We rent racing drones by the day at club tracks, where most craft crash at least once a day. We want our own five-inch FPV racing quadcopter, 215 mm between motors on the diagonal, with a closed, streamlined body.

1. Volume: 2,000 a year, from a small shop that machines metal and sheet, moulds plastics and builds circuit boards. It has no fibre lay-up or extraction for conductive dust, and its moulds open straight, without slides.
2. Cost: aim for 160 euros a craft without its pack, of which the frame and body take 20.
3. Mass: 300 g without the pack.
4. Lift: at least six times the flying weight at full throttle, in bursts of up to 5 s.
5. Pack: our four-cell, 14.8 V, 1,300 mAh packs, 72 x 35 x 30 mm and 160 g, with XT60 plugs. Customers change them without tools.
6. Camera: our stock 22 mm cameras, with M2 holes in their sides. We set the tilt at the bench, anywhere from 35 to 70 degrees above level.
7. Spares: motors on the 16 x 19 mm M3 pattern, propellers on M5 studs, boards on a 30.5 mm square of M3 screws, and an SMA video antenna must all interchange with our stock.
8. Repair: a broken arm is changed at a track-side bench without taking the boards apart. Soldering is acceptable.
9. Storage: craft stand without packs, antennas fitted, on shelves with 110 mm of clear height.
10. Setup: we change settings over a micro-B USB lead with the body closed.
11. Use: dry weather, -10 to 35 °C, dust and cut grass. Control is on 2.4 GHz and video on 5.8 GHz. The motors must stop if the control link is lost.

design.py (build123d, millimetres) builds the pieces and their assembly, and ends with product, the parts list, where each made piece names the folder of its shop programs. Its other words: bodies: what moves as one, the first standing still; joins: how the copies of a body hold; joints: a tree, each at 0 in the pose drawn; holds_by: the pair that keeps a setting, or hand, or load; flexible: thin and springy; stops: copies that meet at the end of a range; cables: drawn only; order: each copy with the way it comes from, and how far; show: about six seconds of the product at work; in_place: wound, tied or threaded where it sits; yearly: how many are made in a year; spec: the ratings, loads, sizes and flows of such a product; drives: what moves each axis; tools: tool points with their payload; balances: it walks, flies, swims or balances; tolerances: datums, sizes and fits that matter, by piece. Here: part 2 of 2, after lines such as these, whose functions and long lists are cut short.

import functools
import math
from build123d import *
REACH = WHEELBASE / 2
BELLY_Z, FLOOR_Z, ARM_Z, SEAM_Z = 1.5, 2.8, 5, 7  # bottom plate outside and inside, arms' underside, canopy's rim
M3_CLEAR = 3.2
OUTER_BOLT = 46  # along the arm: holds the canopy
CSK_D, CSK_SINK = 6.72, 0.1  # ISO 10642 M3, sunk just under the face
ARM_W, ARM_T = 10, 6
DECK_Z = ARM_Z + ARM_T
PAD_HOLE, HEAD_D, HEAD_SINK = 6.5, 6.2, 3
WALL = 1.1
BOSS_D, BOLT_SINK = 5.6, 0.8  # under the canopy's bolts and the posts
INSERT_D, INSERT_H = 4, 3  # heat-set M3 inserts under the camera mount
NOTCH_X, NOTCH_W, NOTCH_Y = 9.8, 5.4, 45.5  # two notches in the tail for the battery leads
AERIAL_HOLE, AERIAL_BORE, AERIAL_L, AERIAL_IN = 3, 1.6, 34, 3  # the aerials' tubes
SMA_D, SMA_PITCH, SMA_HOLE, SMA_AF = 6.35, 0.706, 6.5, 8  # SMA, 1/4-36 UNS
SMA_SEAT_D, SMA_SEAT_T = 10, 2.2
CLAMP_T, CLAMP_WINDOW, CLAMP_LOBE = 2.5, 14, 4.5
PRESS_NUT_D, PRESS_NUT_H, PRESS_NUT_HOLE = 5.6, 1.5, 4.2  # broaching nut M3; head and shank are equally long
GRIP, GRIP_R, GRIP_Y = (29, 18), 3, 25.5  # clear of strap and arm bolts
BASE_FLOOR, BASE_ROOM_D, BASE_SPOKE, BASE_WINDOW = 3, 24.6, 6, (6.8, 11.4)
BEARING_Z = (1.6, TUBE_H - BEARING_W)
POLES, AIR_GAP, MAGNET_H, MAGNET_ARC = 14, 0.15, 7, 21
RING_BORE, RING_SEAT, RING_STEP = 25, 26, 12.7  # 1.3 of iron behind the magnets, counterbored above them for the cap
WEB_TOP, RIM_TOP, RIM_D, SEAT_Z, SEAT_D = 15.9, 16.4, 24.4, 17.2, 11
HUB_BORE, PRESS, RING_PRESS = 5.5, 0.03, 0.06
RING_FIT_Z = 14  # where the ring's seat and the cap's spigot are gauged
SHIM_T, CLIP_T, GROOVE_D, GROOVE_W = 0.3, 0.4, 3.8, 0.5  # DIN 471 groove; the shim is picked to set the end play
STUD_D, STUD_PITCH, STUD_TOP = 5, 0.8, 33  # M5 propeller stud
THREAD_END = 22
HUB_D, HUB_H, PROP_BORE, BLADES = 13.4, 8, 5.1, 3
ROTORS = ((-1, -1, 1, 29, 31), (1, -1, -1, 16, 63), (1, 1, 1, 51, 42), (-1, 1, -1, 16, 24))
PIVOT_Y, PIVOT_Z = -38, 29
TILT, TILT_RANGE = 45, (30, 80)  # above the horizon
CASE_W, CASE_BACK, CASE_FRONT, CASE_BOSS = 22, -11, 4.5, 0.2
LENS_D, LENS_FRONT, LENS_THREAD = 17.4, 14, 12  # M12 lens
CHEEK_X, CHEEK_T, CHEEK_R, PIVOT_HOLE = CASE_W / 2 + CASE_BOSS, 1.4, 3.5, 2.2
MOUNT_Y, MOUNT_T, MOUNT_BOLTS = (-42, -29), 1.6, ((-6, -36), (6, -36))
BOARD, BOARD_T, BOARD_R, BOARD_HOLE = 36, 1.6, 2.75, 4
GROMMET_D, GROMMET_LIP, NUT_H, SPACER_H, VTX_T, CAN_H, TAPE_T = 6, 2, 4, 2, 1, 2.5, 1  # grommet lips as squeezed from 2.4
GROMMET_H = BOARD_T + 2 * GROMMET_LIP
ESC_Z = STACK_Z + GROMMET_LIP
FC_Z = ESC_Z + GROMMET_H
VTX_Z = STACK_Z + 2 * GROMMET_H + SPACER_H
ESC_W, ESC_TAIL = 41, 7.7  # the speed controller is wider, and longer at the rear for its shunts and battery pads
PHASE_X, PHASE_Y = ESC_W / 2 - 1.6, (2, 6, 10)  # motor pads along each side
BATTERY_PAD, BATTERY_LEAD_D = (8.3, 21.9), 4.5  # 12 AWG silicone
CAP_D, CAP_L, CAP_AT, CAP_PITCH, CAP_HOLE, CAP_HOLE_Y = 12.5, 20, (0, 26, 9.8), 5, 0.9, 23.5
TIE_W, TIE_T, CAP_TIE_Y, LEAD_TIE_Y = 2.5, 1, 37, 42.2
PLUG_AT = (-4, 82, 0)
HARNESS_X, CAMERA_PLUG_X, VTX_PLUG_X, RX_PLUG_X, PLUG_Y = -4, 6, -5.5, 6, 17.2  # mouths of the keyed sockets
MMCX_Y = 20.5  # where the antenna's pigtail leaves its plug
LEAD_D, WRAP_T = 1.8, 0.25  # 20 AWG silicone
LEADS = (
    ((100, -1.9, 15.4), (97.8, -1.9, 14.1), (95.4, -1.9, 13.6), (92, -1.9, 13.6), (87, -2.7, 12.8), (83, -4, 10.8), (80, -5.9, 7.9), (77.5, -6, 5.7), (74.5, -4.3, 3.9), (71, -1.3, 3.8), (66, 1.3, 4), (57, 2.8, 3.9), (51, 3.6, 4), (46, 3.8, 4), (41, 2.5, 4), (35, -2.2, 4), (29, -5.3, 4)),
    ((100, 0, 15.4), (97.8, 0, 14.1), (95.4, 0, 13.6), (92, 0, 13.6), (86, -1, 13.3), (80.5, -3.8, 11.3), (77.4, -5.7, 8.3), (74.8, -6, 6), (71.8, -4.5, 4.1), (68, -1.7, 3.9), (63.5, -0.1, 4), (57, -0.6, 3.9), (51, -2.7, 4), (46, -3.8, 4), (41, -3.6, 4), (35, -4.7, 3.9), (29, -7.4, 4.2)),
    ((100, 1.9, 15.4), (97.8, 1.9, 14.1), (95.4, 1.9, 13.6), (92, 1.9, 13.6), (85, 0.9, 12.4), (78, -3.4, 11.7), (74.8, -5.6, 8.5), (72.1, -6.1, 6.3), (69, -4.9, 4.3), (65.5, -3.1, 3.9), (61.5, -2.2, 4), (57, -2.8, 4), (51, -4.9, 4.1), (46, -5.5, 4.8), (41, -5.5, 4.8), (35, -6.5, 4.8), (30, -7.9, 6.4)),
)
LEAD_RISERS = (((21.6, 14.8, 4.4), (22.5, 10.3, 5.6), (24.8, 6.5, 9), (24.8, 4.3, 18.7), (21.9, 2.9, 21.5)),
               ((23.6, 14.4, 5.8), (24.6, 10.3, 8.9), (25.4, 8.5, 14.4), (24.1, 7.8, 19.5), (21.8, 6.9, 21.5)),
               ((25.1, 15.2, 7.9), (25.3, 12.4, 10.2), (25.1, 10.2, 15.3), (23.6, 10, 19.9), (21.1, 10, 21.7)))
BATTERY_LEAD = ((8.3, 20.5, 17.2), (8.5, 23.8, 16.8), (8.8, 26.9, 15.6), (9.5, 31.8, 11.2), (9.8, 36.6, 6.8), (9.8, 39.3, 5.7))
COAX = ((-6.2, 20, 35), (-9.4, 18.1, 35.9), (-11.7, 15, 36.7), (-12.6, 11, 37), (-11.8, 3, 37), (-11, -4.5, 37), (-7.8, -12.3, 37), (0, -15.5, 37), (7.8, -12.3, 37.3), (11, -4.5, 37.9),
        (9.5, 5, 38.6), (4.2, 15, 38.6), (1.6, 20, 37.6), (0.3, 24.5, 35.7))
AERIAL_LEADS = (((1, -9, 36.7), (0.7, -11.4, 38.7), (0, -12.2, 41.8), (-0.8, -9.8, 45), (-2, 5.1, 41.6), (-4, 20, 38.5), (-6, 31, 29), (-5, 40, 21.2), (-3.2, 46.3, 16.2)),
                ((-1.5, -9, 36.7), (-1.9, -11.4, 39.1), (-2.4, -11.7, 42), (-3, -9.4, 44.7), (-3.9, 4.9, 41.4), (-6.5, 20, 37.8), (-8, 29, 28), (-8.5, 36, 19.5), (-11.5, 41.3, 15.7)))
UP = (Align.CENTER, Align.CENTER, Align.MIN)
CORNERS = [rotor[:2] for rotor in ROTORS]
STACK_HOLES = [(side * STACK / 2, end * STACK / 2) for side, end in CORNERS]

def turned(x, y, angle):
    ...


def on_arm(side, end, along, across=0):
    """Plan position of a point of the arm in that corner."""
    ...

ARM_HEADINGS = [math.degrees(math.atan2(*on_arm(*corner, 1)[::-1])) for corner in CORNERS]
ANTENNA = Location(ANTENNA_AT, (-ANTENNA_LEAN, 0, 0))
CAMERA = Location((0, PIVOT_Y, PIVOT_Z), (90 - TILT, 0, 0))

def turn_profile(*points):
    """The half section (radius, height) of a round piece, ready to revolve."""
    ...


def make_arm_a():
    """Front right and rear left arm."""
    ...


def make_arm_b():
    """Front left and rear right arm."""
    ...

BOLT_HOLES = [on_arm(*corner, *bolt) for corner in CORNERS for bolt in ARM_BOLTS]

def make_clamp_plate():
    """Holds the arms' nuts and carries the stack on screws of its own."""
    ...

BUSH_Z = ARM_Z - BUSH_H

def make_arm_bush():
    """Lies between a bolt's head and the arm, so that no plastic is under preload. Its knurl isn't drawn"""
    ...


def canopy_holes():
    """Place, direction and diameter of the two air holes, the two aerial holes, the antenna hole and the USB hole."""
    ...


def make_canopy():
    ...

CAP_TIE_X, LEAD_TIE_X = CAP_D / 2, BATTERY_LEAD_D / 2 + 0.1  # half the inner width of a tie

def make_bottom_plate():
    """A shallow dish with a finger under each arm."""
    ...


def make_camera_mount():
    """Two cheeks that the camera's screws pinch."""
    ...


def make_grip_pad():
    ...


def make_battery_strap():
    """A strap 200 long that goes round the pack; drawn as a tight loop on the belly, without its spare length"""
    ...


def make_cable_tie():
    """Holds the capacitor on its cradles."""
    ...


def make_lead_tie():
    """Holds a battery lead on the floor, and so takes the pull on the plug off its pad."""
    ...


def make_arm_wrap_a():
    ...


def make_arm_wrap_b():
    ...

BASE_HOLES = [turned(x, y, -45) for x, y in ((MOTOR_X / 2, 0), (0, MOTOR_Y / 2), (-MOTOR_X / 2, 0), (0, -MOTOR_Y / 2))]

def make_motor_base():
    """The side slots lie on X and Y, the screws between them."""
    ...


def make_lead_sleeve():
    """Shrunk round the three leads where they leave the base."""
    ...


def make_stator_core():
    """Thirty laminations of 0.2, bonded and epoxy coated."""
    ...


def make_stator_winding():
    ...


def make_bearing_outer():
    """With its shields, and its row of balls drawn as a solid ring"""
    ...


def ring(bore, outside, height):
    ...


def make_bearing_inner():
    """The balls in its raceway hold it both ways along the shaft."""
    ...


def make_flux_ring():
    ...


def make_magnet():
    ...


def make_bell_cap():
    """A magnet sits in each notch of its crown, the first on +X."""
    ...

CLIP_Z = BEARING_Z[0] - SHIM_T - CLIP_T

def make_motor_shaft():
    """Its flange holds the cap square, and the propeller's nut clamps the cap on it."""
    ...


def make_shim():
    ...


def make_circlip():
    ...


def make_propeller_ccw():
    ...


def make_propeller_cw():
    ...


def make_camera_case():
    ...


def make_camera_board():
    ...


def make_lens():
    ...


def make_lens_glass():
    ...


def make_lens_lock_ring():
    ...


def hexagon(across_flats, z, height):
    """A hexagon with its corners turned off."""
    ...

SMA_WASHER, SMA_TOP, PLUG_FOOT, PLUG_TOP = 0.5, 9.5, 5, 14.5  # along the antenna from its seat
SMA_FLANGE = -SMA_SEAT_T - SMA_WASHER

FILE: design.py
SMA_ELBOW, SMA_TAIL = SMA_FLANGE - 4.5, 7  # the elbow's centre, and the length of its crimp sleeve, which points forward


def make_antenna_socket():
    with BuildPart() as socket:
        revolve(turn_profile((0, SMA_FLANGE), (SMA_D / 2, SMA_FLANGE), (SMA_D / 2, SMA_TOP), (2.3, SMA_TOP), (2.3, SMA_TOP - 2), (0, SMA_TOP - 2)), Axis.Z)
        add(hexagon(SMA_AF, SMA_FLANGE - 2, 2))
        with Locations((0, 0, SMA_ELBOW)):
            Box(5, 5, 5)
            Cylinder(1.5, SMA_TAIL, rotation=(90, 0, 0), align=UP)
    return socket.part


def make_aerial_tube():
    return ring(AERIAL_BORE, AERIAL_HOLE, AERIAL_L)


def make_socket_washer():
    return ring(SMA_HOLE, SMA_SEAT_D - 0.5, SMA_WASHER)


def make_socket_nut():
    with BuildPart() as nut:
        add(hexagon(SMA_AF, SMA_WASHER, 2.4))
        Cylinder(SMA_D / 2, 10, mode=Mode.SUBTRACT)
    return nut.part


def make_antenna_plug():
    with BuildPart() as plug:
        add(hexagon(SMA_AF, PLUG_FOOT + 2.3, PLUG_TOP - PLUG_FOOT - 2.3))
        with Locations((0, 0, PLUG_FOOT)):
            Cylinder(SMA_AF / 2 - 0.15, 3, align=UP)
        Cylinder(SMA_D / 2, SMA_TOP, align=UP, mode=Mode.SUBTRACT)
    return plug.part


def make_antenna_stick():
    """A sleeved dipole: boot, bare neck and cap."""
    boot, neck, cap, tip = 3.1, 2.3, 3.1, 78
    with BuildPart() as stick:
        revolve(turn_profile((0, PLUG_TOP), (boot + 0.3, PLUG_TOP), (boot, PLUG_TOP + 2), (boot, 27), (neck, 27.4), (neck, 36.3), (cap - 0.3, 36.3), (cap, 36.8), (cap, tip), (0, tip)), Axis.Z)
        fillet(stick.edges().group_by(Axis.Z)[-1], cap - 0.3)
    return stick.part


def stack_board(thickness, hole, width=BOARD, tail=0):
    with BuildPart() as board:
        with BuildSketch():
            with Locations((0, tail / 2)):
                RectangleRounded(width, BOARD + tail, BOARD_R)
            with Locations(*STACK_HOLES):
                Circle(hole / 2, mode=Mode.SUBTRACT)
        extrude(amount=thickness)
    return board.part


def make_speed_controller():
    with BuildPart() as board:
        add(stack_board(BOARD_T, BOARD_HOLE, ESC_W, ESC_TAIL))
        with Locations((-CAP_PITCH / 2, CAP_HOLE_Y), (CAP_PITCH / 2, CAP_HOLE_Y)):
            Cylinder(CAP_HOLE / 2, BOARD_T, align=UP, mode=Mode.SUBTRACT)
    return board.part


def make_flight_controller():
    return stack_board(BOARD_T, BOARD_HOLE)


def make_video_transmitter():
    with BuildPart() as unit:
        add(stack_board(VTX_T, M3_CLEAR))
        with Locations((0, 0, VTX_T)):
            Box(22, 20, CAN_H, align=UP)  # screening can
        with Locations((VTX_PLUG_X, PLUG_Y - 2.1, VTX_T)):
            Box(7, 4.2, 2.9, align=UP)  # keyed five-pin socket for supply and video
        with Locations((0, MMCX_Y - 3, VTX_T)):
            Box(3.6, 9.6, 3.6, align=UP)  # MMCX jack, drawn as one with the pigtail's right-angle plug
    return unit.part


def make_foam_tape():
    with BuildPart() as tape:
        Box(11, 16, TAPE_T, align=UP)
    return tape.part


def make_receiver():
    with BuildPart() as unit:
        Box(12, 18, 3, align=UP)
        fillet(unit.edges().filter_by(Axis.Y), 1)
    return unit.part


def make_capacitor():
    """Its can lies along Y; the leads are bent up through the speed controller."""
    reach, rise = CAP_HOLE_Y - CAP_AT[1], ESC_Z + BOARD_T + 0.6 - CAP_AT[2]
    with BuildPart() as capacitor:
        with BuildSketch(Plane.XZ):
            Circle(CAP_D / 2)
        extrude(amount=-CAP_L)
        fillet(capacitor.edges().filter_by(GeomType.CIRCLE), 0.6)
        for x in (-CAP_PITCH / 2, CAP_PITCH / 2):
            with BuildLine(Plane.YZ.offset(x)) as lead:
                FilletPolyline((0, 0), (reach, 0), (reach, rise), radius=1.2)
            with BuildSketch(Plane.XZ):
                with Locations((x, 0)):
                    Circle(0.3)
            sweep(path=lead.line)
    return capacitor.part


def make_battery_plug():
    """XT60 with its lead sheath, mouth to +Y. The bevelled side is minus and lies to -X, under the black lead."""
    with BuildPart() as plug:
        with BuildSketch(Plane.XZ) as section:
            Rectangle(15.6, 8.2, align=(Align.CENTER, Align.MIN))
            chamfer(section.vertices().group_by(Axis.X)[0], 2.4)  # the key
            fillet(section.vertices(), 0.8)
        extrude(amount=-20)
        with BuildSketch(Plane.XZ.offset(-20)):
            offset(section.sketch_local, -0.8)
            with Locations((-3.6, 4.1), (3.6, 4.1)):
                Circle(1.75, mode=Mode.SUBTRACT)  # pins
        extrude(amount=7.5, mode=Mode.SUBTRACT)
    return plug.part


# ---------------------------------------------------------------- standard parts
def make_grommet():
    with BuildPart() as grommet:
        add(ring(3, GROMMET_D, GROMMET_H))
        add(ring(BOARD_HOLE, GROMMET_D + 1, BOARD_T).moved(Pos(0, 0, GROMMET_LIP)), mode=Mode.SUBTRACT)
    return grommet.part


def make_spacer():
    return ring(M3_CLEAR, 6, SPACER_H)


def round_head_screw(d, length, head, height, land, crown):
    with BuildPart() as screw:
        with BuildSketch(Plane.XZ):
            with BuildLine():
                outline = Polyline((crown / 2, height), (0, height), (0, -length), (d * 0.38, -length), (d / 2, d * 0.12 - length), (d / 2, 0), (head / 2, 0), (head / 2, land))
                RadiusArc(outline @ 1, outline @ 0, -head * 0.5)
            make_face()
        revolve(axis=Axis.Z)
    return screw.part


def make_button_screw(length):
    """ISO 7380 M3"""
    with BuildPart() as screw:
        add(round_head_screw(3, length, 5.7, 1.65, 0.25, 2.5))
        with BuildSketch(Plane.XY.offset(1.65)):
            RegularPolygon(1, 6, major_radius=False)
        extrude(amount=-1.1, mode=Mode.SUBTRACT)
    return screw.part


def make_countersunk_screw(length):
    """ISO 10642 M3, from the top of its head"""
    with BuildPart() as screw:
        revolve(turn_profile((0, 0), (0, -length), (1.15, -length), (1.5, 0.35 - length), (1.5, 1.5 - CSK_D / 2), (CSK_D / 2, 0)), Axis.Z)
        with BuildSketch():
            RegularPolygon(1, 6, major_radius=False)
        extrude(amount=-1.1, mode=Mode.SUBTRACT)
    return screw.part


def make_camera_screw():
    """ISO 7045 M2 x 5"""
    with BuildPart() as screw:
        add(round_head_screw(2, 5, 4, 1.6, 0.7, 2.2))
        with Locations((0, 0, 1.6)):
            Box(2, 0.5, 2, mode=Mode.SUBTRACT)
            Box(0.5, 2, 2, mode=Mode.SUBTRACT)
    return screw.part


def make_lock_nut():
    """ISO 10511 M3"""
    flats = 2.4
    with BuildPart() as nut:
        add(hexagon(5.5, 0, flats))
        revolve(turn_profile((0, flats), (2.6, flats), (2.6, NUT_H - 0.5), (2.2, NUT_H), (0, NUT_H)), Axis.Z)
        Cylinder(1.5, 10, mode=Mode.SUBTRACT)
    return nut.part


def make_press_nut():
    """The knurl of its shank, which broaches the hole, isn't drawn"""
    head, shank = PRESS_NUT_D / 2, PRESS_NUT_HOLE / 2 + 0.02
    with BuildPart() as nut:
        revolve(turn_profile((1.5, -PRESS_NUT_H), (shank - 0.2, -PRESS_NUT_H), (shank, 0.2 - PRESS_NUT_H), (shank, 0), (head, 0), (head, PRESS_NUT_H), (1.5, PRESS_NUT_H)), Axis.Z)
    return nut.part


def make_mount_insert():
    with BuildPart() as insert:
        Cylinder(INSERT_D / 2, INSERT_H, align=(Align.CENTER, Align.CENTER, Align.MAX))
        Cylinder(1.5, 2 * INSERT_H, mode=Mode.SUBTRACT)
    return insert.part


def make_propeller_nut():
    with BuildPart() as nut:
        revolve(turn_profile((0, 0), (5.4, 0), (5.4, 0.9), (3.9, 1.6), (3.9, 6.2), (3.2, 7), (0, 7)), Axis.Z)
        add(hexagon(8, 0.6, 4.6))
        Cylinder(STUD_D / 2, 20, mode=Mode.SUBTRACT)
    return nut.part


MOTORS = [Pos(*on_arm(*corner, REACH), DECK_Z) for corner in CORNERS]
BELLS = [motor * Rot(0, 0, rotor[4]) for motor, rotor in zip(MOTORS, ROTORS)]
PROPELLERS = [motor * Pos(0, 0, SEAT_Z) * Rot(0, 0, rotor[3]) for motor, rotor in zip(MOTORS, ROTORS)]
ARMS = [Rot(0, 0, heading) for heading in ARM_HEADINGS]
TUBES = [Plane(at + way * AERIAL_IN, z_dir=-way).location for at, way, _ in canopy_holes()[2:4]]
FROM_BELOW = Rot(180, 0, 0)

if __name__ == "__main__":
    arm_a, arm_b, wrap_a, wrap_b, grip_pad = make_arm_a(), make_arm_b(), make_arm_wrap_a(), make_arm_wrap_b(), make_grip_pad()
    base, core, winding, outer, inner = make_motor_base(), make_stator_core(), make_stator_winding(), make_bearing_outer(), make_bearing_inner()
    flux_ring, magnet, cap, shaft, shim, circlip = make_flux_ring(), make_magnet(), make_bell_cap(), make_motor_shaft(), make_shim(), make_circlip()
    sleeve, ccw, cw, propeller_nut = make_lead_sleeve(), make_propeller_ccw(), make_propeller_cw(), make_propeller_nut()
    motor_screw, mount_screw, canopy_screw = (make_button_screw(length) for length in (6, 5, 14))
    arm_screw, stack_screw = (make_countersunk_screw(length) for length in (14, 25))
    lock_nut, press_nut, insert, bush = make_lock_nut(), make_press_nut(), make_mount_insert(), make_arm_bush()
    lead_tie, aerial_tube = make_lead_tie(), make_aerial_tube()
    grommet, spacer, washer, camera_screw = make_grommet(), make_spacer(), make_socket_washer(), make_camera_screw()
    assembly = Compound(children=[
        Pos() * make_bottom_plate(),  # Bottom plate-1
        Pos() * make_canopy(),  # Canopy-1
        *[place * Pos(0, 0, ARM_Z) * arm_a for place in ARMS[::2]],  # Arm A
        *[place * Pos(0, 0, ARM_Z) * arm_b for place in ARMS[1::2]],  # Arm B
        *[place * wrap_a for place in ARMS[::2]],  # Arm wrap A
        *[place * wrap_b for place in ARMS[1::2]],  # Arm wrap B
        Pos(0, 0, DECK_Z) * make_clamp_plate(),  # Clamp plate-1
        *[Pos(0, end * GRIP_Y, 0) * grip_pad for end in (-1, 1)],  # Grip pad
        Pos() * make_battery_strap(),  # Battery strap-1
        *[Pos(x, y, BUSH_Z) * bush for x, y in BOLT_HOLES],  # Arm bush
        *[Pos(x, y, BELLY_Z + CSK_SINK) * FROM_BELOW * arm_screw for x, y in BOLT_HOLES],  # Arm screw
        *[Pos(x, y, DECK_Z + CLAMP_T) * press_nut for x, y in BOLT_HOLES],  # Arm nut
        *[place * Pos(OUTER_BOLT, 0, BELLY_Z + BOLT_SINK) * FROM_BELOW * canopy_screw for place in ARMS],  # Canopy screw
        *[place * Pos(OUTER_BOLT, 0, DECK_Z + WALL) * lock_nut for place in ARMS],  # Canopy nut
        *[motor * Rot(0, 0, 45) * base for motor in MOTORS],  # Motor base
        *[motor * core for motor in MOTORS],  # Stator core
        *[motor * winding for motor in MOTORS],  # Stator winding
        *[motor * arm * sleeve for motor, arm in zip(MOTORS, ARMS)],  # Lead sleeve
        *[motor * Pos(0, 0, z) * outer for motor in MOTORS for z in BEARING_Z],  # Bearing outer ring
        *[motor * Pos(0, 0, z) * inner for motor in MOTORS for z in BEARING_Z],  # Bearing inner ring
        *[motor * Pos(*turned(x, y, 45), HEAD_SINK - ARM_T) * FROM_BELOW * motor_screw for motor in MOTORS for x, y in BASE_HOLES],  # Motor screw
        *[bell * cap for bell in BELLS],  # Bell cap
        *[bell * flux_ring for bell in BELLS],  # Flux ring
        *[bell * Rot(0, 0, 360 * k / POLES - MAGNET_ARC / 2) * magnet for bell in BELLS for k in range(POLES)],  # Magnet
        *[bell * shaft for bell in BELLS],  # Motor shaft
        *[bell * Pos(0, 0, CLIP_Z + CLIP_T) * shim for bell in BELLS],  # Shim
        *[bell * Pos(0, 0, CLIP_Z) * circlip for bell in BELLS],  # Circlip
        *[place * ccw for place in PROPELLERS[::2]],  # Propeller CCW
        *[place * cw for place in PROPELLERS[1::2]],  # Propeller CW
        *[place * Pos(0, 0, HUB_H) * propeller_nut for place in PROPELLERS],  # Propeller nut
        *[Pos(x, y, DECK_Z + CSK_SINK) * FROM_BELOW * stack_screw for x, y in STACK_HOLES],  # Stack screw
        *[Pos(x, y, DECK_Z + CLAMP_T) * lock_nut for x, y in STACK_HOLES],  # Stack bottom nut
        *[Pos(x, y, z - GROMMET_LIP) * grommet for z in (ESC_Z, FC_Z) for x, y in STACK_HOLES],  # Grommet
        Pos(0, 0, ESC_Z) * make_speed_controller(),  # Speed controller-1
        Pos(0, 0, FC_Z) * make_flight_controller(),  # Flight controller-1
        *[Pos(x, y, VTX_Z - SPACER_H) * spacer for x, y in STACK_HOLES],  # Spacer
        Pos(0, 0, VTX_Z) * make_video_transmitter(),  # Video transmitter-1
        *[Pos(x, y, VTX_Z + VTX_T) * lock_nut for x, y in STACK_HOLES],  # Stack top nut
        Pos(0, 0, VTX_Z + VTX_T + CAN_H) * make_foam_tape(),  # Foam tape-1
        Pos(0, 0, VTX_Z + VTX_T + CAN_H + TAPE_T) * make_receiver(),  # Receiver-1
        Pos(CAP_AT) * make_capacitor(),  # Capacitor-1
        Pos(0, CAP_TIE_Y) * make_cable_tie(),  # Cable tie-1
        *[Pos(side * NOTCH_X, LEAD_TIE_Y) * lead_tie for side in (1, -1)],  # Lead tie
        Pos(PLUG_AT) * make_battery_plug(),  # Battery plug-1
        Pos(0, 0, ARM_Z) * make_camera_mount(),  # Camera mount-1
        *[Pos(x, y, ARM_Z + MOUNT_T) * mount_screw for x, y in MOUNT_BOLTS],  # Mount screw
        *[Pos(x, y, ARM_Z) * insert for x, y in MOUNT_BOLTS],  # Mount insert
        CAMERA * make_camera_case(),  # Camera case-1
        CAMERA * make_camera_board(),  # Camera board-1
        CAMERA * make_lens(),  # Lens-1
        CAMERA * make_lens_glass(),  # Lens glass-1
        CAMERA * make_lens_lock_ring(),  # Lens lock ring-1
        *[CAMERA * Pos(side * (CHEEK_X + CHEEK_T), 0, 0) * Rot(0, side * 90, 0) * camera_screw for side in (-1, 1)],  # Camera screw
        ANTENNA * make_antenna_socket(),  # Antenna socket-1
        *[ANTENNA * Pos(0, 0, z) * washer for z in (SMA_FLANGE, 0)],  # Socket washer
        ANTENNA * make_socket_nut(),  # Socket nut-1
        ANTENNA * make_antenna_plug(),  # Antenna plug-1
        ANTENNA * make_antenna_stick(),  # Antenna stick-1
        *[place * aerial_tube for place in TUBES],  # Aerial tube
    ])


def copies(name, *numbers):
    return [f"{name}-{number}" for number in numbers]


def run(name, count):
    return copies(name, *range(1, count + 1))


def thread(male, d, pitch, start, end):
    return {"male": male, "d": d, "pitch": pitch, "from": list(start), "to": list(end)}


def lens_thread(male, start, end):
    return thread(male, LENS_THREAD, 0.5, (0, 0, start), (0, 0, end))


def cable(d, finish, points, bodies=()):
    """A cable through points of the frame; the first of them may lie on other bodies."""
    points = [Vector(p) for p in points]
    chords = [(b - a).normalized() for a, b in zip(points, points[1:])]
    ways = [(a + b).normalized() for a, b in zip(chords[:1] + chords, chords + chords[-1:])]
    return {"d": d, "finish": finish, "through": [[bodies[k] if k < len(bodies) else "frame", list(p), list(way)] for k, (p, way) in enumerate(zip(points, ways))]}


def put(names, way=(0, 0, 1), travel=40):
    return {"put": names, "from": list(way), "travel": travel}


ROTOR_NAMES = ("front right rotor", "front left rotor", "rear left rotor", "rear right rotor")
ARM_COPIES = [f"Arm {'AB'[k % 2]}-{k // 2 + 1}" for k in range(4)]
WRAP_COPIES = [f"Arm wrap {'AB'[k % 2]}-{k // 2 + 1}" for k in range(4)]
PROPELLER_COPIES = [f"Propeller {('CCW', 'CW')[k % 2]}-{k // 2 + 1}" for k in range(4)]
CAMERA_COPIES = ["Camera case-1", "Camera board-1", "Lens-1", "Lens glass-1", "Lens lock ring-1"]
MAGNETS = [copies("Magnet", *range(POLES * k + 1, POLES * (k + 1) + 1)) for k in range(4)]
BELOW, ANTENNA_WAY = (0, 0, -1), Plane(ANTENNA).z_dir
STATOR = "wound stator 2206, 12 slots, 2300 KV, 16.8 V 27 A, three 20 AWG leads"
FPV_CAMERA = "FPV camera 22 mm, 5 to 36 V 1 W, M12 lens"
AERIAL = "5.8 GHz dipole antenna, SMA plug"
SOCKET = "right-angle SMA bulkhead socket with nut, on 105 mm RG178 lead"
KV, VOLTS, AMPS, PEAK_AMPS = 2300, 14.8, 20, 27
TORQUE_PER_AMP = 60 / (math.tau * KV)
THRUST = 8.3  # newtons a rotor at the peak current, to which the throttle is limited


def motor_steps(n):
    """Motor n is built aside. Its bell gets its magnets and is balanced to G2.5 with putty, then its oiled shaft is slid through the bearings, shimmed and clipped."""
    one = lambda name: copies(name, n)
    bearing = lambda k: [f"Bearing outer ring-{k}", f"Bearing inner ring-{k}"]
    return [
        {"group": f"bell {n}", "steps": [{"put": one("Bell cap")}, put(one("Motor shaft"), BELOW), put(one("Flux ring"), BELOW), put(MAGNETS[n - 1], BELOW)]},
        {"group": f"motor {n}", "steps": [{"put": one("Motor base")}, put(bearing(2 * n - 1), BELOW), put(bearing(2 * n)), put(one("Stator core") + one("Stator winding")),
                                         put(one("Lead sleeve"), (*on_arm(*CORNERS[n - 1], -1), 0), 15), put([f"@bell {n}"]), put(one("Shim"), BELOW), put(one("Circlip"), BELOW)]},
    ]


def arm_steps(n):
    """Arm n gets its motor, and the leads are taped to it, before it goes into the frame."""
    return {"group": f"arm {n}", "steps": [{"put": [ARM_COPIES[n - 1]]}, put([f"@motor {n}"]), put(copies("Motor screw", *range(4 * n - 3, 4 * n + 1)), BELOW), {"put": [WRAP_COPIES[n - 1]], "in_place": "wound"}]}


def motor_lead(corner, k):
    side, end = corner
    points = [(*on_arm(*corner, along, across), z) for along, across, z in LEADS[k]]
    points += [(side * x, end * y, z) for x, y, z in (*LEAD_RISERS[k], *((PHASE_X + out, PHASE_Y[k], ESC_Z + BOARD_T + LEAD_D / 2) for out in (-0.2, -1)))]
    return cable(LEAD_D, "black rubber", points)


def battery_lead(side, finish):
    """From under the speed controller, down beside the capacitor, through its tie and its notch."""
    (x, y), lead = BATTERY_PAD, BATTERY_LEAD_D / 2
    plug_x, plug_y = PLUG_AT[0] + side * 3.6, PLUG_AT[1]
    inside = [(x, y - 3, ESC_Z - lead), *BATTERY_LEAD, (NOTCH_X, LEAD_TIE_Y, FLOOR_Z + LEAD_TIE_X), (NOTCH_X, NOTCH_Y, FLOOR_Z + lead), (NOTCH_X, 51, 4.6)]
    outside = [(plug_x + (side * NOTCH_X - plug_x) * share, plug_y - back, 4.1) for share, back in ((0.9, 24), (0.5, 16), (0.1, 8), (0, 2), (0, 0))]
    return cable(BATTERY_LEAD_D, finish, [(side * x, y, z) for x, y, z in inside] + outside)


def antenna_lead():
    """RG178, once round the receiver."""
    jack = [(-1.8 - out, MMCX_Y, VTX_Z + VTX_T + 2.2 + out / 4) for out in (0, 1.2)]
    return cable(1.8, "brown plastic", [*jack, *COAX, *((ANTENNA * Pos(0, -SMA_TAIL - out, SMA_ELBOW)).position for out in (1.5, 0))])


ESC_PLUG_Z, FC_PLUG_Z, VTX_PLUG_Z, RX_Z = ESC_Z - 1.5, FC_Z + BOARD_T + 1.5, VTX_Z + VTX_T + 1.5, VTX_Z + VTX_T + CAN_H + TAPE_T + 1.5
CORES = ("red plastic", "black plastic", "yellow plastic", "white plastic")


def aerial_lead(k):
    return cable(1.1, "grey plastic", [*AERIAL_LEADS[k], *((TUBES[k] * Pos(0, 0, z)).position for z in (-0.5, 1, AERIAL_L - 1))])


def cores(count, x):
    """Colour and place of each core of a plug of 1 mm pitch."""
    return [(CORES[min(k, 3)], x + k - (count - 1) / 2) for k in range(count)]


def loop(x, y, low, high):
    """A half circle from one socket to the one above it."""
    r = (high - low) / 2
    return [(x, y, low)] + [(x, y + math.copysign(0.8 + turned(r, 0, angle)[0], y), low + r + turned(r, 0, angle)[1]) for angle in (-90, -45, 0, 45, 90)] + [(x, y, high)]


def camera_lead(finish, x):
    out = [(CAMERA * Pos(x + 3, 6, CASE_BACK - z)).position for z in (0, 1.5)]
    plug = CAMERA_PLUG_X - x
    return cable(0.8, finish, [*out, (4 + x, -24, 19.5 + x * 0.6), (8, -23.5, 17 + x), (11.5 - x, -22.8, 20.5), (plug + 2.6 - x * 0.3, -21.3, FC_PLUG_Z - 0.5), (plug + 0.2, -18.5, FC_PLUG_Z), (plug, -PLUG_Y, FC_PLUG_Z)], ["camera"] * 2)


product = {
    "name": "FPV racing quadcopter, 215 mm, with moulded carbon canopy",
    "yearly": 2000,
    "pieces": {
        "Canopy": {"folder": "canopy", "material": "PA6-GF30", "finish": "#161618 gloss paint"},
        "Bottom plate": {"folder": "bottom_plate", "material": "PA6-GF30", "finish": "#161618 gloss paint"},
        "Arm A": {"folder": "arm_a", "material": "phenolic laminate", "finish": "#19191b plastic"},
        "Arm B": {"folder": "arm_b", "material": "phenolic laminate", "finish": "#19191b plastic"},
        "Clamp plate": {"folder": "clamp_plate", "material": "phenolic laminate", "finish": "#19191b plastic"},
        "Arm bush": {"folder": "arm_bush", "material": "aluminium 6061-T6", "finish": "aluminium"},
        "Camera mount": {"folder": "camera_mount", "material": "PA6-GF30", "finish": "black plastic"},
        "Grip pad": {"folder": "grip_pad", "material": "rubber EPDM", "finish": "black rubber"},
        "Motor base": {"folder": "motor_base", "material": "aluminium 7075-T6", "finish": "black anodised", "threads": [thread(False, 3, 0.5, (x, y, 0), (x, y, BASE_FLOOR)) for x, y in BASE_HOLES]},
        "Bell cap": {"folder": "bell_cap", "material": "aluminium 7075-T6", "finish": "black anodised"},
        "Flux ring": {"folder": "flux_ring", "material": "mild steel S235", "finish": "blackened steel"},
        "Motor shaft": {"folder": "motor_shaft", "material": "stainless steel 420", "finish": "stainless steel", "threads": [thread(True, STUD_D, STUD_PITCH, (0, 0, THREAD_END), (0, 0, STUD_TOP))]},
        "Propeller CCW": {"folder": "propeller_ccw", "material": "PC", "finish": "#a45fd8 translucent plastic"},
        "Propeller CW": {"folder": "propeller_cw", "material": "PC", "finish": "#a45fd8 translucent plastic"},
        "Speed controller": {"folder": "speed_controller", "material": "FR4", "finish": "black plastic"},  # black solder mask
        "Flight controller": {"folder": "flight_controller", "material": "FR4", "finish": "black plastic"},
        "Stator core": {"bought": STATOR, "material": "silicon steel", "finish": "dark grey paint", "grams": 7.2},
        "Stator winding": {"bought": STATOR, "material": "enamelled copper", "finish": "copper", "grams": 4.6},
        "Lead sleeve": {"bought": "adhesive-lined heat-shrink sleeve 4.8 mm", "material": "polyolefin", "finish": "black rubber", "grams": 0.02, "flexible": True},
        "Magnet": {"bought": "arc magnet N52SH, 7 x 4.3 x 1.3", "material": "neodymium", "finish": "nickel", "grams": 0.3},
        "Bearing outer ring": {"bought": "BEARING 684"},
        "Bearing inner ring": {"bought": "BEARING 684"},
        "Shim": {"bought": "brass shim washer 4 x 5.6 x 0.3", "material": "brass", "finish": "brass", "grams": 0.03},
        "Circlip": {"bought": "shaft circlip DIN 471 4 x 0.4, groove 3.8 x 0.5", "material": "spring steel", "finish": "blackened spring steel", "grams": 0.043, "flexible": True},
        "Propeller nut": {"bought": "flanged nylon-insert lock nut M5, aluminium", "material": "aluminium", "finish": "polished aluminium", "grams": 0.7, "threads": [thread(False, STUD_D, STUD_PITCH, (0, 0, 0), (0, 0, 5.2))]},
        "Motor screw": {"bought": "ISO7380 M3x6", "finish": "blackened steel"},
        "Mount screw": {"bought": "ISO7380 M3x5", "finish": "blackened steel"},
        "Canopy screw": {"bought": "ISO7380 M3x14", "finish": "zinc steel"},
        "Arm screw": {"bought": "ISO10642 M3x14", "finish": "blackened steel"},
        "Stack screw": {"bought": "ISO10642 M3x25", "finish": "blackened steel"},
        "Camera screw": {"bought": "ISO7045 M2x5"},
        "Canopy nut": {"bought": "ISO10511 M3", "finish": "chrome"},
        "Arm nut": {"bought": "broaching press nut M3 for a 4.2 hole in laminate", "material": "steel", "finish": "zinc steel", "grams": 0.3, "threads": [thread(False, 3, 0.5, (0, 0, -PRESS_NUT_H), (0, 0, PRESS_NUT_H))]},
        "Mount insert": {"bought": "INSERT M3x3"},
        "Stack bottom nut": {"bought": "ISO10511 M3"},
        "Stack top nut": {"bought": "ISO10511 M3"},
        "Spacer": {"bought": "round spacer M3 x 2, bore 3.2, outside 6, nylon", "material": "pa6", "finish": "black plastic", "grams": 0.05},
        "Grommet": {"bought": "silicone damping grommet M3 for a 4 mm hole in a 1.6 mm board", "material": "silicone", "finish": "yellow rubber", "grams": 0.11},

        "Arm wrap A": {"bought": "PVC insulating tape 19 mm, wound on", "material": "soft PVC tape", "finish": "#202022 plastic", "grams": 0.55, "flexible": True},
        "Arm wrap B": {"bought": "PVC insulating tape 19 mm, wound on", "material": "soft PVC tape", "finish": "#202022 plastic", "grams": 0.55, "flexible": True},
        "Battery strap": {"bought": "hook-and-loop battery strap 16 x 200", "material": "fabric webbing", "finish": "black fabric", "grams": 3},
        "Video transmitter": {"bought": "5.8 GHz video transmitter, 7 to 24 V 3 W, 30.5 mm holes", "material": "FR4", "finish": "dark grey plastic", "grams": 7},
        "Receiver": {"bought": "2.4 GHz diversity receiver, 5 V 0.4 W", "material": "FR4", "finish": "black plastic", "grams": 1.6},
        "Foam tape": {"bought": "double-sided foam tape 1 mm", "material": "foam", "finish": "grey foam", "grams": 0.1},
        "Capacitor": {"bought": "low-ESR electrolytic capacitor 1000 uF 35 V, 12.5 x 20", "material": "aluminium", "finish": "black plastic", "grams": 3.8},
        "Cable tie": {"bought": "nylon cable tie 2.5 x 100", "material": "pa6", "finish": "black plastic", "grams": 0.25, "flexible": True},
        "Lead tie": {"bought": "nylon cable tie 2.5 x 60", "material": "pa6", "finish": "black plastic", "grams": 0.15, "flexible": True},
        "Aerial tube": {"bought": "aerial tube 3 x 1.6, cut to 34", "material": "pa6", "finish": "black plastic", "grams": 0.2},
        "Battery plug": {"bought": "XT60 battery plug, 60 A", "material": "pa6", "finish": "#2a2a2c plastic", "grams": 4},
        "Camera case": {"bought": FPV_CAMERA, "material": "ABS", "finish": "#e0661a plastic", "grams": 3.8,
                        "threads": [thread(False, 2, 0.4, (side * CHEEK_X, 0, 0), (side * (CHEEK_X - 4.5), 0, 0)) for side in (-1, 1)] + [lens_thread(False, -2.8, CASE_FRONT)]},
        "Camera board": {"bought": FPV_CAMERA, "material": "FR4", "finish": "green plastic", "grams": 2.2},
        "Lens": {"bought": FPV_CAMERA, "material": "aluminium", "finish": "black anodised", "grams": 5, "threads": [lens_thread(True, -2, 8)]},
        "Lens glass": {"bought": FPV_CAMERA, "material": "glass", "finish": "#0b2a24 gloss paint", "grams": 0.6},
        "Lens lock ring": {"bought": FPV_CAMERA, "material": "aluminium", "finish": "black anodised", "grams": 0.4, "threads": [lens_thread(False, CASE_FRONT, CASE_FRONT + 2)]},
        "Antenna socket": {"bought": SOCKET, "material": "brass", "finish": "gold", "grams": 3, "threads": [thread(True, SMA_D, SMA_PITCH, (0, 0, SMA_FLANGE), (0, 0, SMA_TOP))]},
        "Socket nut": {"bought": "SMA panel nut 1/4-36", "material": "brass", "finish": "gold", "grams": 0.45, "threads": [thread(False, SMA_D, SMA_PITCH, (0, 0, SMA_WASHER), (0, 0, SMA_WASHER + 2.4))]},
        "Socket washer": {"bought": "insulating washer 6.5 x 9.5 x 0.5, nylon", "material": "pa6", "finish": "black plastic", "grams": 0.02},
        "Antenna plug": {"bought": AERIAL, "material": "brass", "finish": "chrome", "grams": 3, "threads": [thread(False, SMA_D, SMA_PITCH, (0, 0, PLUG_FOOT), (0, 0, SMA_TOP))]},
        "Antenna stick": {"bought": AERIAL, "material": "TPE over coaxial cable", "finish": "#141416 plastic", "grams": 3.5},
    },
    "tolerances": {  # the press fit alone holds the flux ring on the cap, also in frost
        "Bell cap": {"features": [{"at": [(RING_SEAT + RING_PRESS) / 2, 0, RING_FIT_Z], "size": "js7"}]},
        "Flux ring": {"features": [{"at": [RING_SEAT / 2, 0, RING_FIT_Z], "size": "JS7"}]},
    },
    "bodies": {
        "frame": ["Bottom plate-1"],
        **{name: [f"{piece}-{k + 1}" for piece in ("Bell cap", "Flux ring", "Motor shaft", "Shim", "Circlip", "Propeller nut")] + MAGNETS[k] + [PROPELLER_COPIES[k]] + copies("Bearing inner ring", 2 * k + 1, 2 * k + 2)
           for k, name in enumerate(ROTOR_NAMES)},
        "camera": CAMERA_COPIES + run("Camera screw", 2),
    },
    "joins": [
        *[join for n in range(1, 5) for join in (
            [f"Stator core-{n}", f"Motor base-{n}", "glue"], [f"Motor shaft-{n}", f"Bell cap-{n}", "press"], [f"Flux ring-{n}", f"Bell cap-{n}", "press"],
            [f"Circlip-{n}", f"Motor shaft-{n}", "snap"], [WRAP_COPIES[n - 1], ARM_COPIES[n - 1], "glue"],
            *[[magnet, f"Flux ring-{n}", "glue"] for magnet in MAGNETS[n - 1]],
            *[[f"Bearing outer ring-{k}", f"Motor base-{n}", "press"] for k in (2 * n - 1, 2 * n)])],
        # threadlocker
        *[[f"Motor screw-{k + 1}", f"Motor base-{k // 4 + 1}", "glue"] for k in range(16)],
        ["Socket nut-1", "Antenna socket-1", "glue"],
        *[[bush, "Bottom plate-1", "press"] for bush in run("Arm bush", 8)],
        *[[nut, "Clamp plate-1", "press"] for nut in run("Arm nut", 8)],
        *[[insert, "Bottom plate-1", "press"] for insert in run("Mount insert", 2)],  # hot
        *[[tube, "Canopy-1", "glue"] for tube in run("Aerial tube", 2)],
        *[[pad, "Bottom plate-1", "glue"] for pad in run("Grip pad", 2)],
        ["Battery strap-1", "Bottom plate-1", "tie"],  # threaded through two slots and closed by hook and loop
        *[[tie, "Bottom plate-1", "tie"] for tie in ["Cable tie-1", *run("Lead tie", 2)]], ["Capacitor-1", "Speed controller-1", "solder"],
        ["Foam tape-1", "Video transmitter-1", "glue"], ["Receiver-1", "Foam tape-1", "glue"],
    ],
    "joints": [
        *[{"name": name, "type": "hinge", "on": "frame", "moves": name, "at": list(motor.position), "axis": [0, 0, 1]} for name, motor in zip(ROTOR_NAMES, MOTORS)],
        {"name": "camera tilt", "type": "hinge", "on": "frame", "moves": "camera", "at": [0, PIVOT_Y, PIVOT_Z], "axis": [-1, 0, 0],
         "range": [limit - TILT for limit in TILT_RANGE], "holds_by": ["Camera mount-1", "Camera case-1"]},
    ],
    "stops": [{"joint": "camera tilt", "at": limit - TILT, "between": ["Camera case-1", "Camera mount-1"]} for limit in TILT_RANGE],
    "drives": [{"joint": name, "by": [f"Stator core-{k + 1}", f"Flux ring-{k + 1}"], "rated": round(TORQUE_PER_AMP * AMPS, 3), "peak": round(TORQUE_PER_AMP * PEAK_AMPS, 3),
                "speed": round(KV * VOLTS * 6), "brake": False} for k, name in enumerate(ROTOR_NAMES)],  # the bare motor's speed; its propeller holds it to 26,000 rpm
    "tools": [{"on": "Bottom plate-1", "at": [0, 0, 0], "payload_kg": 0.16}],  # the flight pack, strapped under the belly
    "balances": True,  # it flies
    # Supply rails
    #   VBAT  14.8 V (16.8 full), about 30 A over a flight, 80 A at full throttle, 108 A for seconds: four-cell pack, its XT60 plug (60 A steady),
    #         two 12 AWG leads, speed controller with 1000 uF and an 18 V suppressor across its pads and two shunts in its minus line
    #         as on all such racers there is no fuse; the flight controller measures volts and amperes, limits the throttle by them and shows them in the video
    #   9 V   0.02 A: regulator on the speed controller, for its four gate drivers
    #   3.3 V 0.05 A: converter on the speed controller, for its four processors and the current amplifier
    #   5 V   0.8 A: converter on the flight controller, for receiver, camera and the 3.3 V regulator of processor, gyro and text overlay
    #         USB feeds only that regulator, through a diode
    #   9 V   0.7 A: converter on the flight controller, for the video transmitter
    # Loads and signals
    #   motors 1 to 4: one six-transistor bridge each, 20 A (27 peak), three 20 AWG leads under the arm wrap; position by back-EMF, braking by the bridge
    #   flight controller: eight-core harness (VBAT, ground twice, four motor commands, current); gyro on the board
    #   camera: three cores (5 V, ground, video); transmitter: five cores (9 V, ground twice, video, control) and a coaxial lead to the antenna socket
    #   receiver: four cores (5 V, ground, serial pair) and two aerials in tubes; no two plugs of the flight controller have the same number of pins
    #   stop: the disarm command or loss of signal stops the motors; pulling the plug isolates the craft
    # Battery and motor leads are soldered. The signal leads end in keyed plugs, which lie inside their sockets and aren't drawn
    "cables": [
        *[motor_lead(corner, k) for corner in CORNERS for k in range(3)],
        battery_lead(1, "red rubber"), battery_lead(-1, "black rubber"),
        *[cable(0.8, finish, loop(x, -PLUG_Y, ESC_PLUG_Z, FC_PLUG_Z)) for finish, x in cores(8, HARNESS_X)],
        *[cable(0.8, finish, loop(x, PLUG_Y, FC_PLUG_Z, VTX_PLUG_Z)) for finish, x in cores(5, VTX_PLUG_X)],
        *[cable(0.8, finish, loop(x, PLUG_Y, FC_PLUG_Z, RX_Z)[:-1] + [(x - 2.2, 9, RX_Z)]) for finish, x in cores(4, RX_PLUG_X)],
        *[camera_lead(finish, x) for finish, x in cores(3, 0)],
        *[aerial_lead(k) for k in range(2)],
        antenna_lead(),
    ],
    "order": [
        *[step for n in range(1, 5) for step in motor_steps(n)],
        *[arm_steps(n) for n in range(1, 5)],
        {"group": "clamp plate", "steps": [{"put": ["Clamp plate-1"]}, put(run("Arm nut", 8)), put(run("Stack screw", 4), BELOW), put(run("Stack bottom nut", 4))]},
        {"group": "speed controller", "steps": [{"put": ["Speed controller-1"]}, put(copies("Grommet", 1, 2, 3, 4)), put(["Capacitor-1"], BELOW)]},
        {"group": "flight controller", "steps": [{"put": ["Flight controller-1"]}, put(copies("Grommet", 5, 6, 7, 8))]},
        {"group": "canopy", "steps": [{"put": ["Canopy-1"]}, put(["Socket washer-1"], -ANTENNA_WAY, 20), put(["Antenna socket-1"], -ANTENNA_WAY, 20), put(["Socket washer-2"], ANTENNA_WAY), put(["Socket nut-1"], ANTENNA_WAY),
                                      *[put([tube], Plane(place).z_dir, 10) for tube, place in zip(run("Aerial tube", 2), TUBES)]]},
        {"put": ["Bottom plate-1"]}, put(run("Arm bush", 8)), put(run("Mount insert", 2)),
        {"put": ["Battery strap-1"], "in_place": "threaded"},
        # A jig bears the motor pads and sets the diagonals. Each arm is laid into its open finger with its leads.
        *[put([f"@arm {n}"]) for n in range(1, 5)],
        put(["@clamp plate"]), put(run("Arm screw", 8), BELOW),
        put(["@speed controller"]), put(["Battery plug-1"]),  # the plug hangs on the controller's leads
        {"put": ["Cable tie-1", *run("Lead tie", 2)], "in_place": "threaded"},
        put(["@flight controller"]), put(run("Spacer", 4)), put(["Video transmitter-1"]), put(run("Stack top nut", 4)), put(["Foam tape-1"]), put(["Receiver-1"]),
        put(["Camera mount-1"]), put(run("Mount screw", 2)),
        put(CAMERA_COPIES), put(["Camera screw-1"], (-1, 0, 0), 15), put(["Camera screw-2"], (1, 0, 0), 15),
        # With the canopy held over the stack, the pigtail is plugged in and the aerials are pushed into their tubes.
        put(["@canopy"], travel=60), put(run("Canopy screw", 4), BELOW), put(run("Canopy nut", 4)),
        put(["Antenna plug-1", "Antenna stick-1"], ANTENNA_WAY),
        put(run("Grip pad", 2), BELOW), put(PROPELLER_COPIES), put(run("Propeller nut", 4)),
    ],
    "show": [
        {"move": {"camera tilt": TILT_RANGE[1] - TILT}, "seconds": 1},
        {"move": {"camera tilt": TILT_RANGE[0] - TILT}, "seconds": 1},
        {"move": {"camera tilt": 0, **{name: rotor[2] * 360 for name, rotor in zip(ROTOR_NAMES, ROTORS)}}, "seconds": 1.2, "steady": True},
        {"move": {name: rotor[2] * 3240 for name, rotor in zip(ROTOR_NAMES, ROTORS)}, "seconds": 3, "steady": True},
    ],
    "spec": {
        "grams": 300,
        "volts": 16.8,
        "loads": [{"on": f"Motor base-{n}", "newtons": THRUST, "way": [0, 0, 1]} for n in range(1, 5)],
    },
}
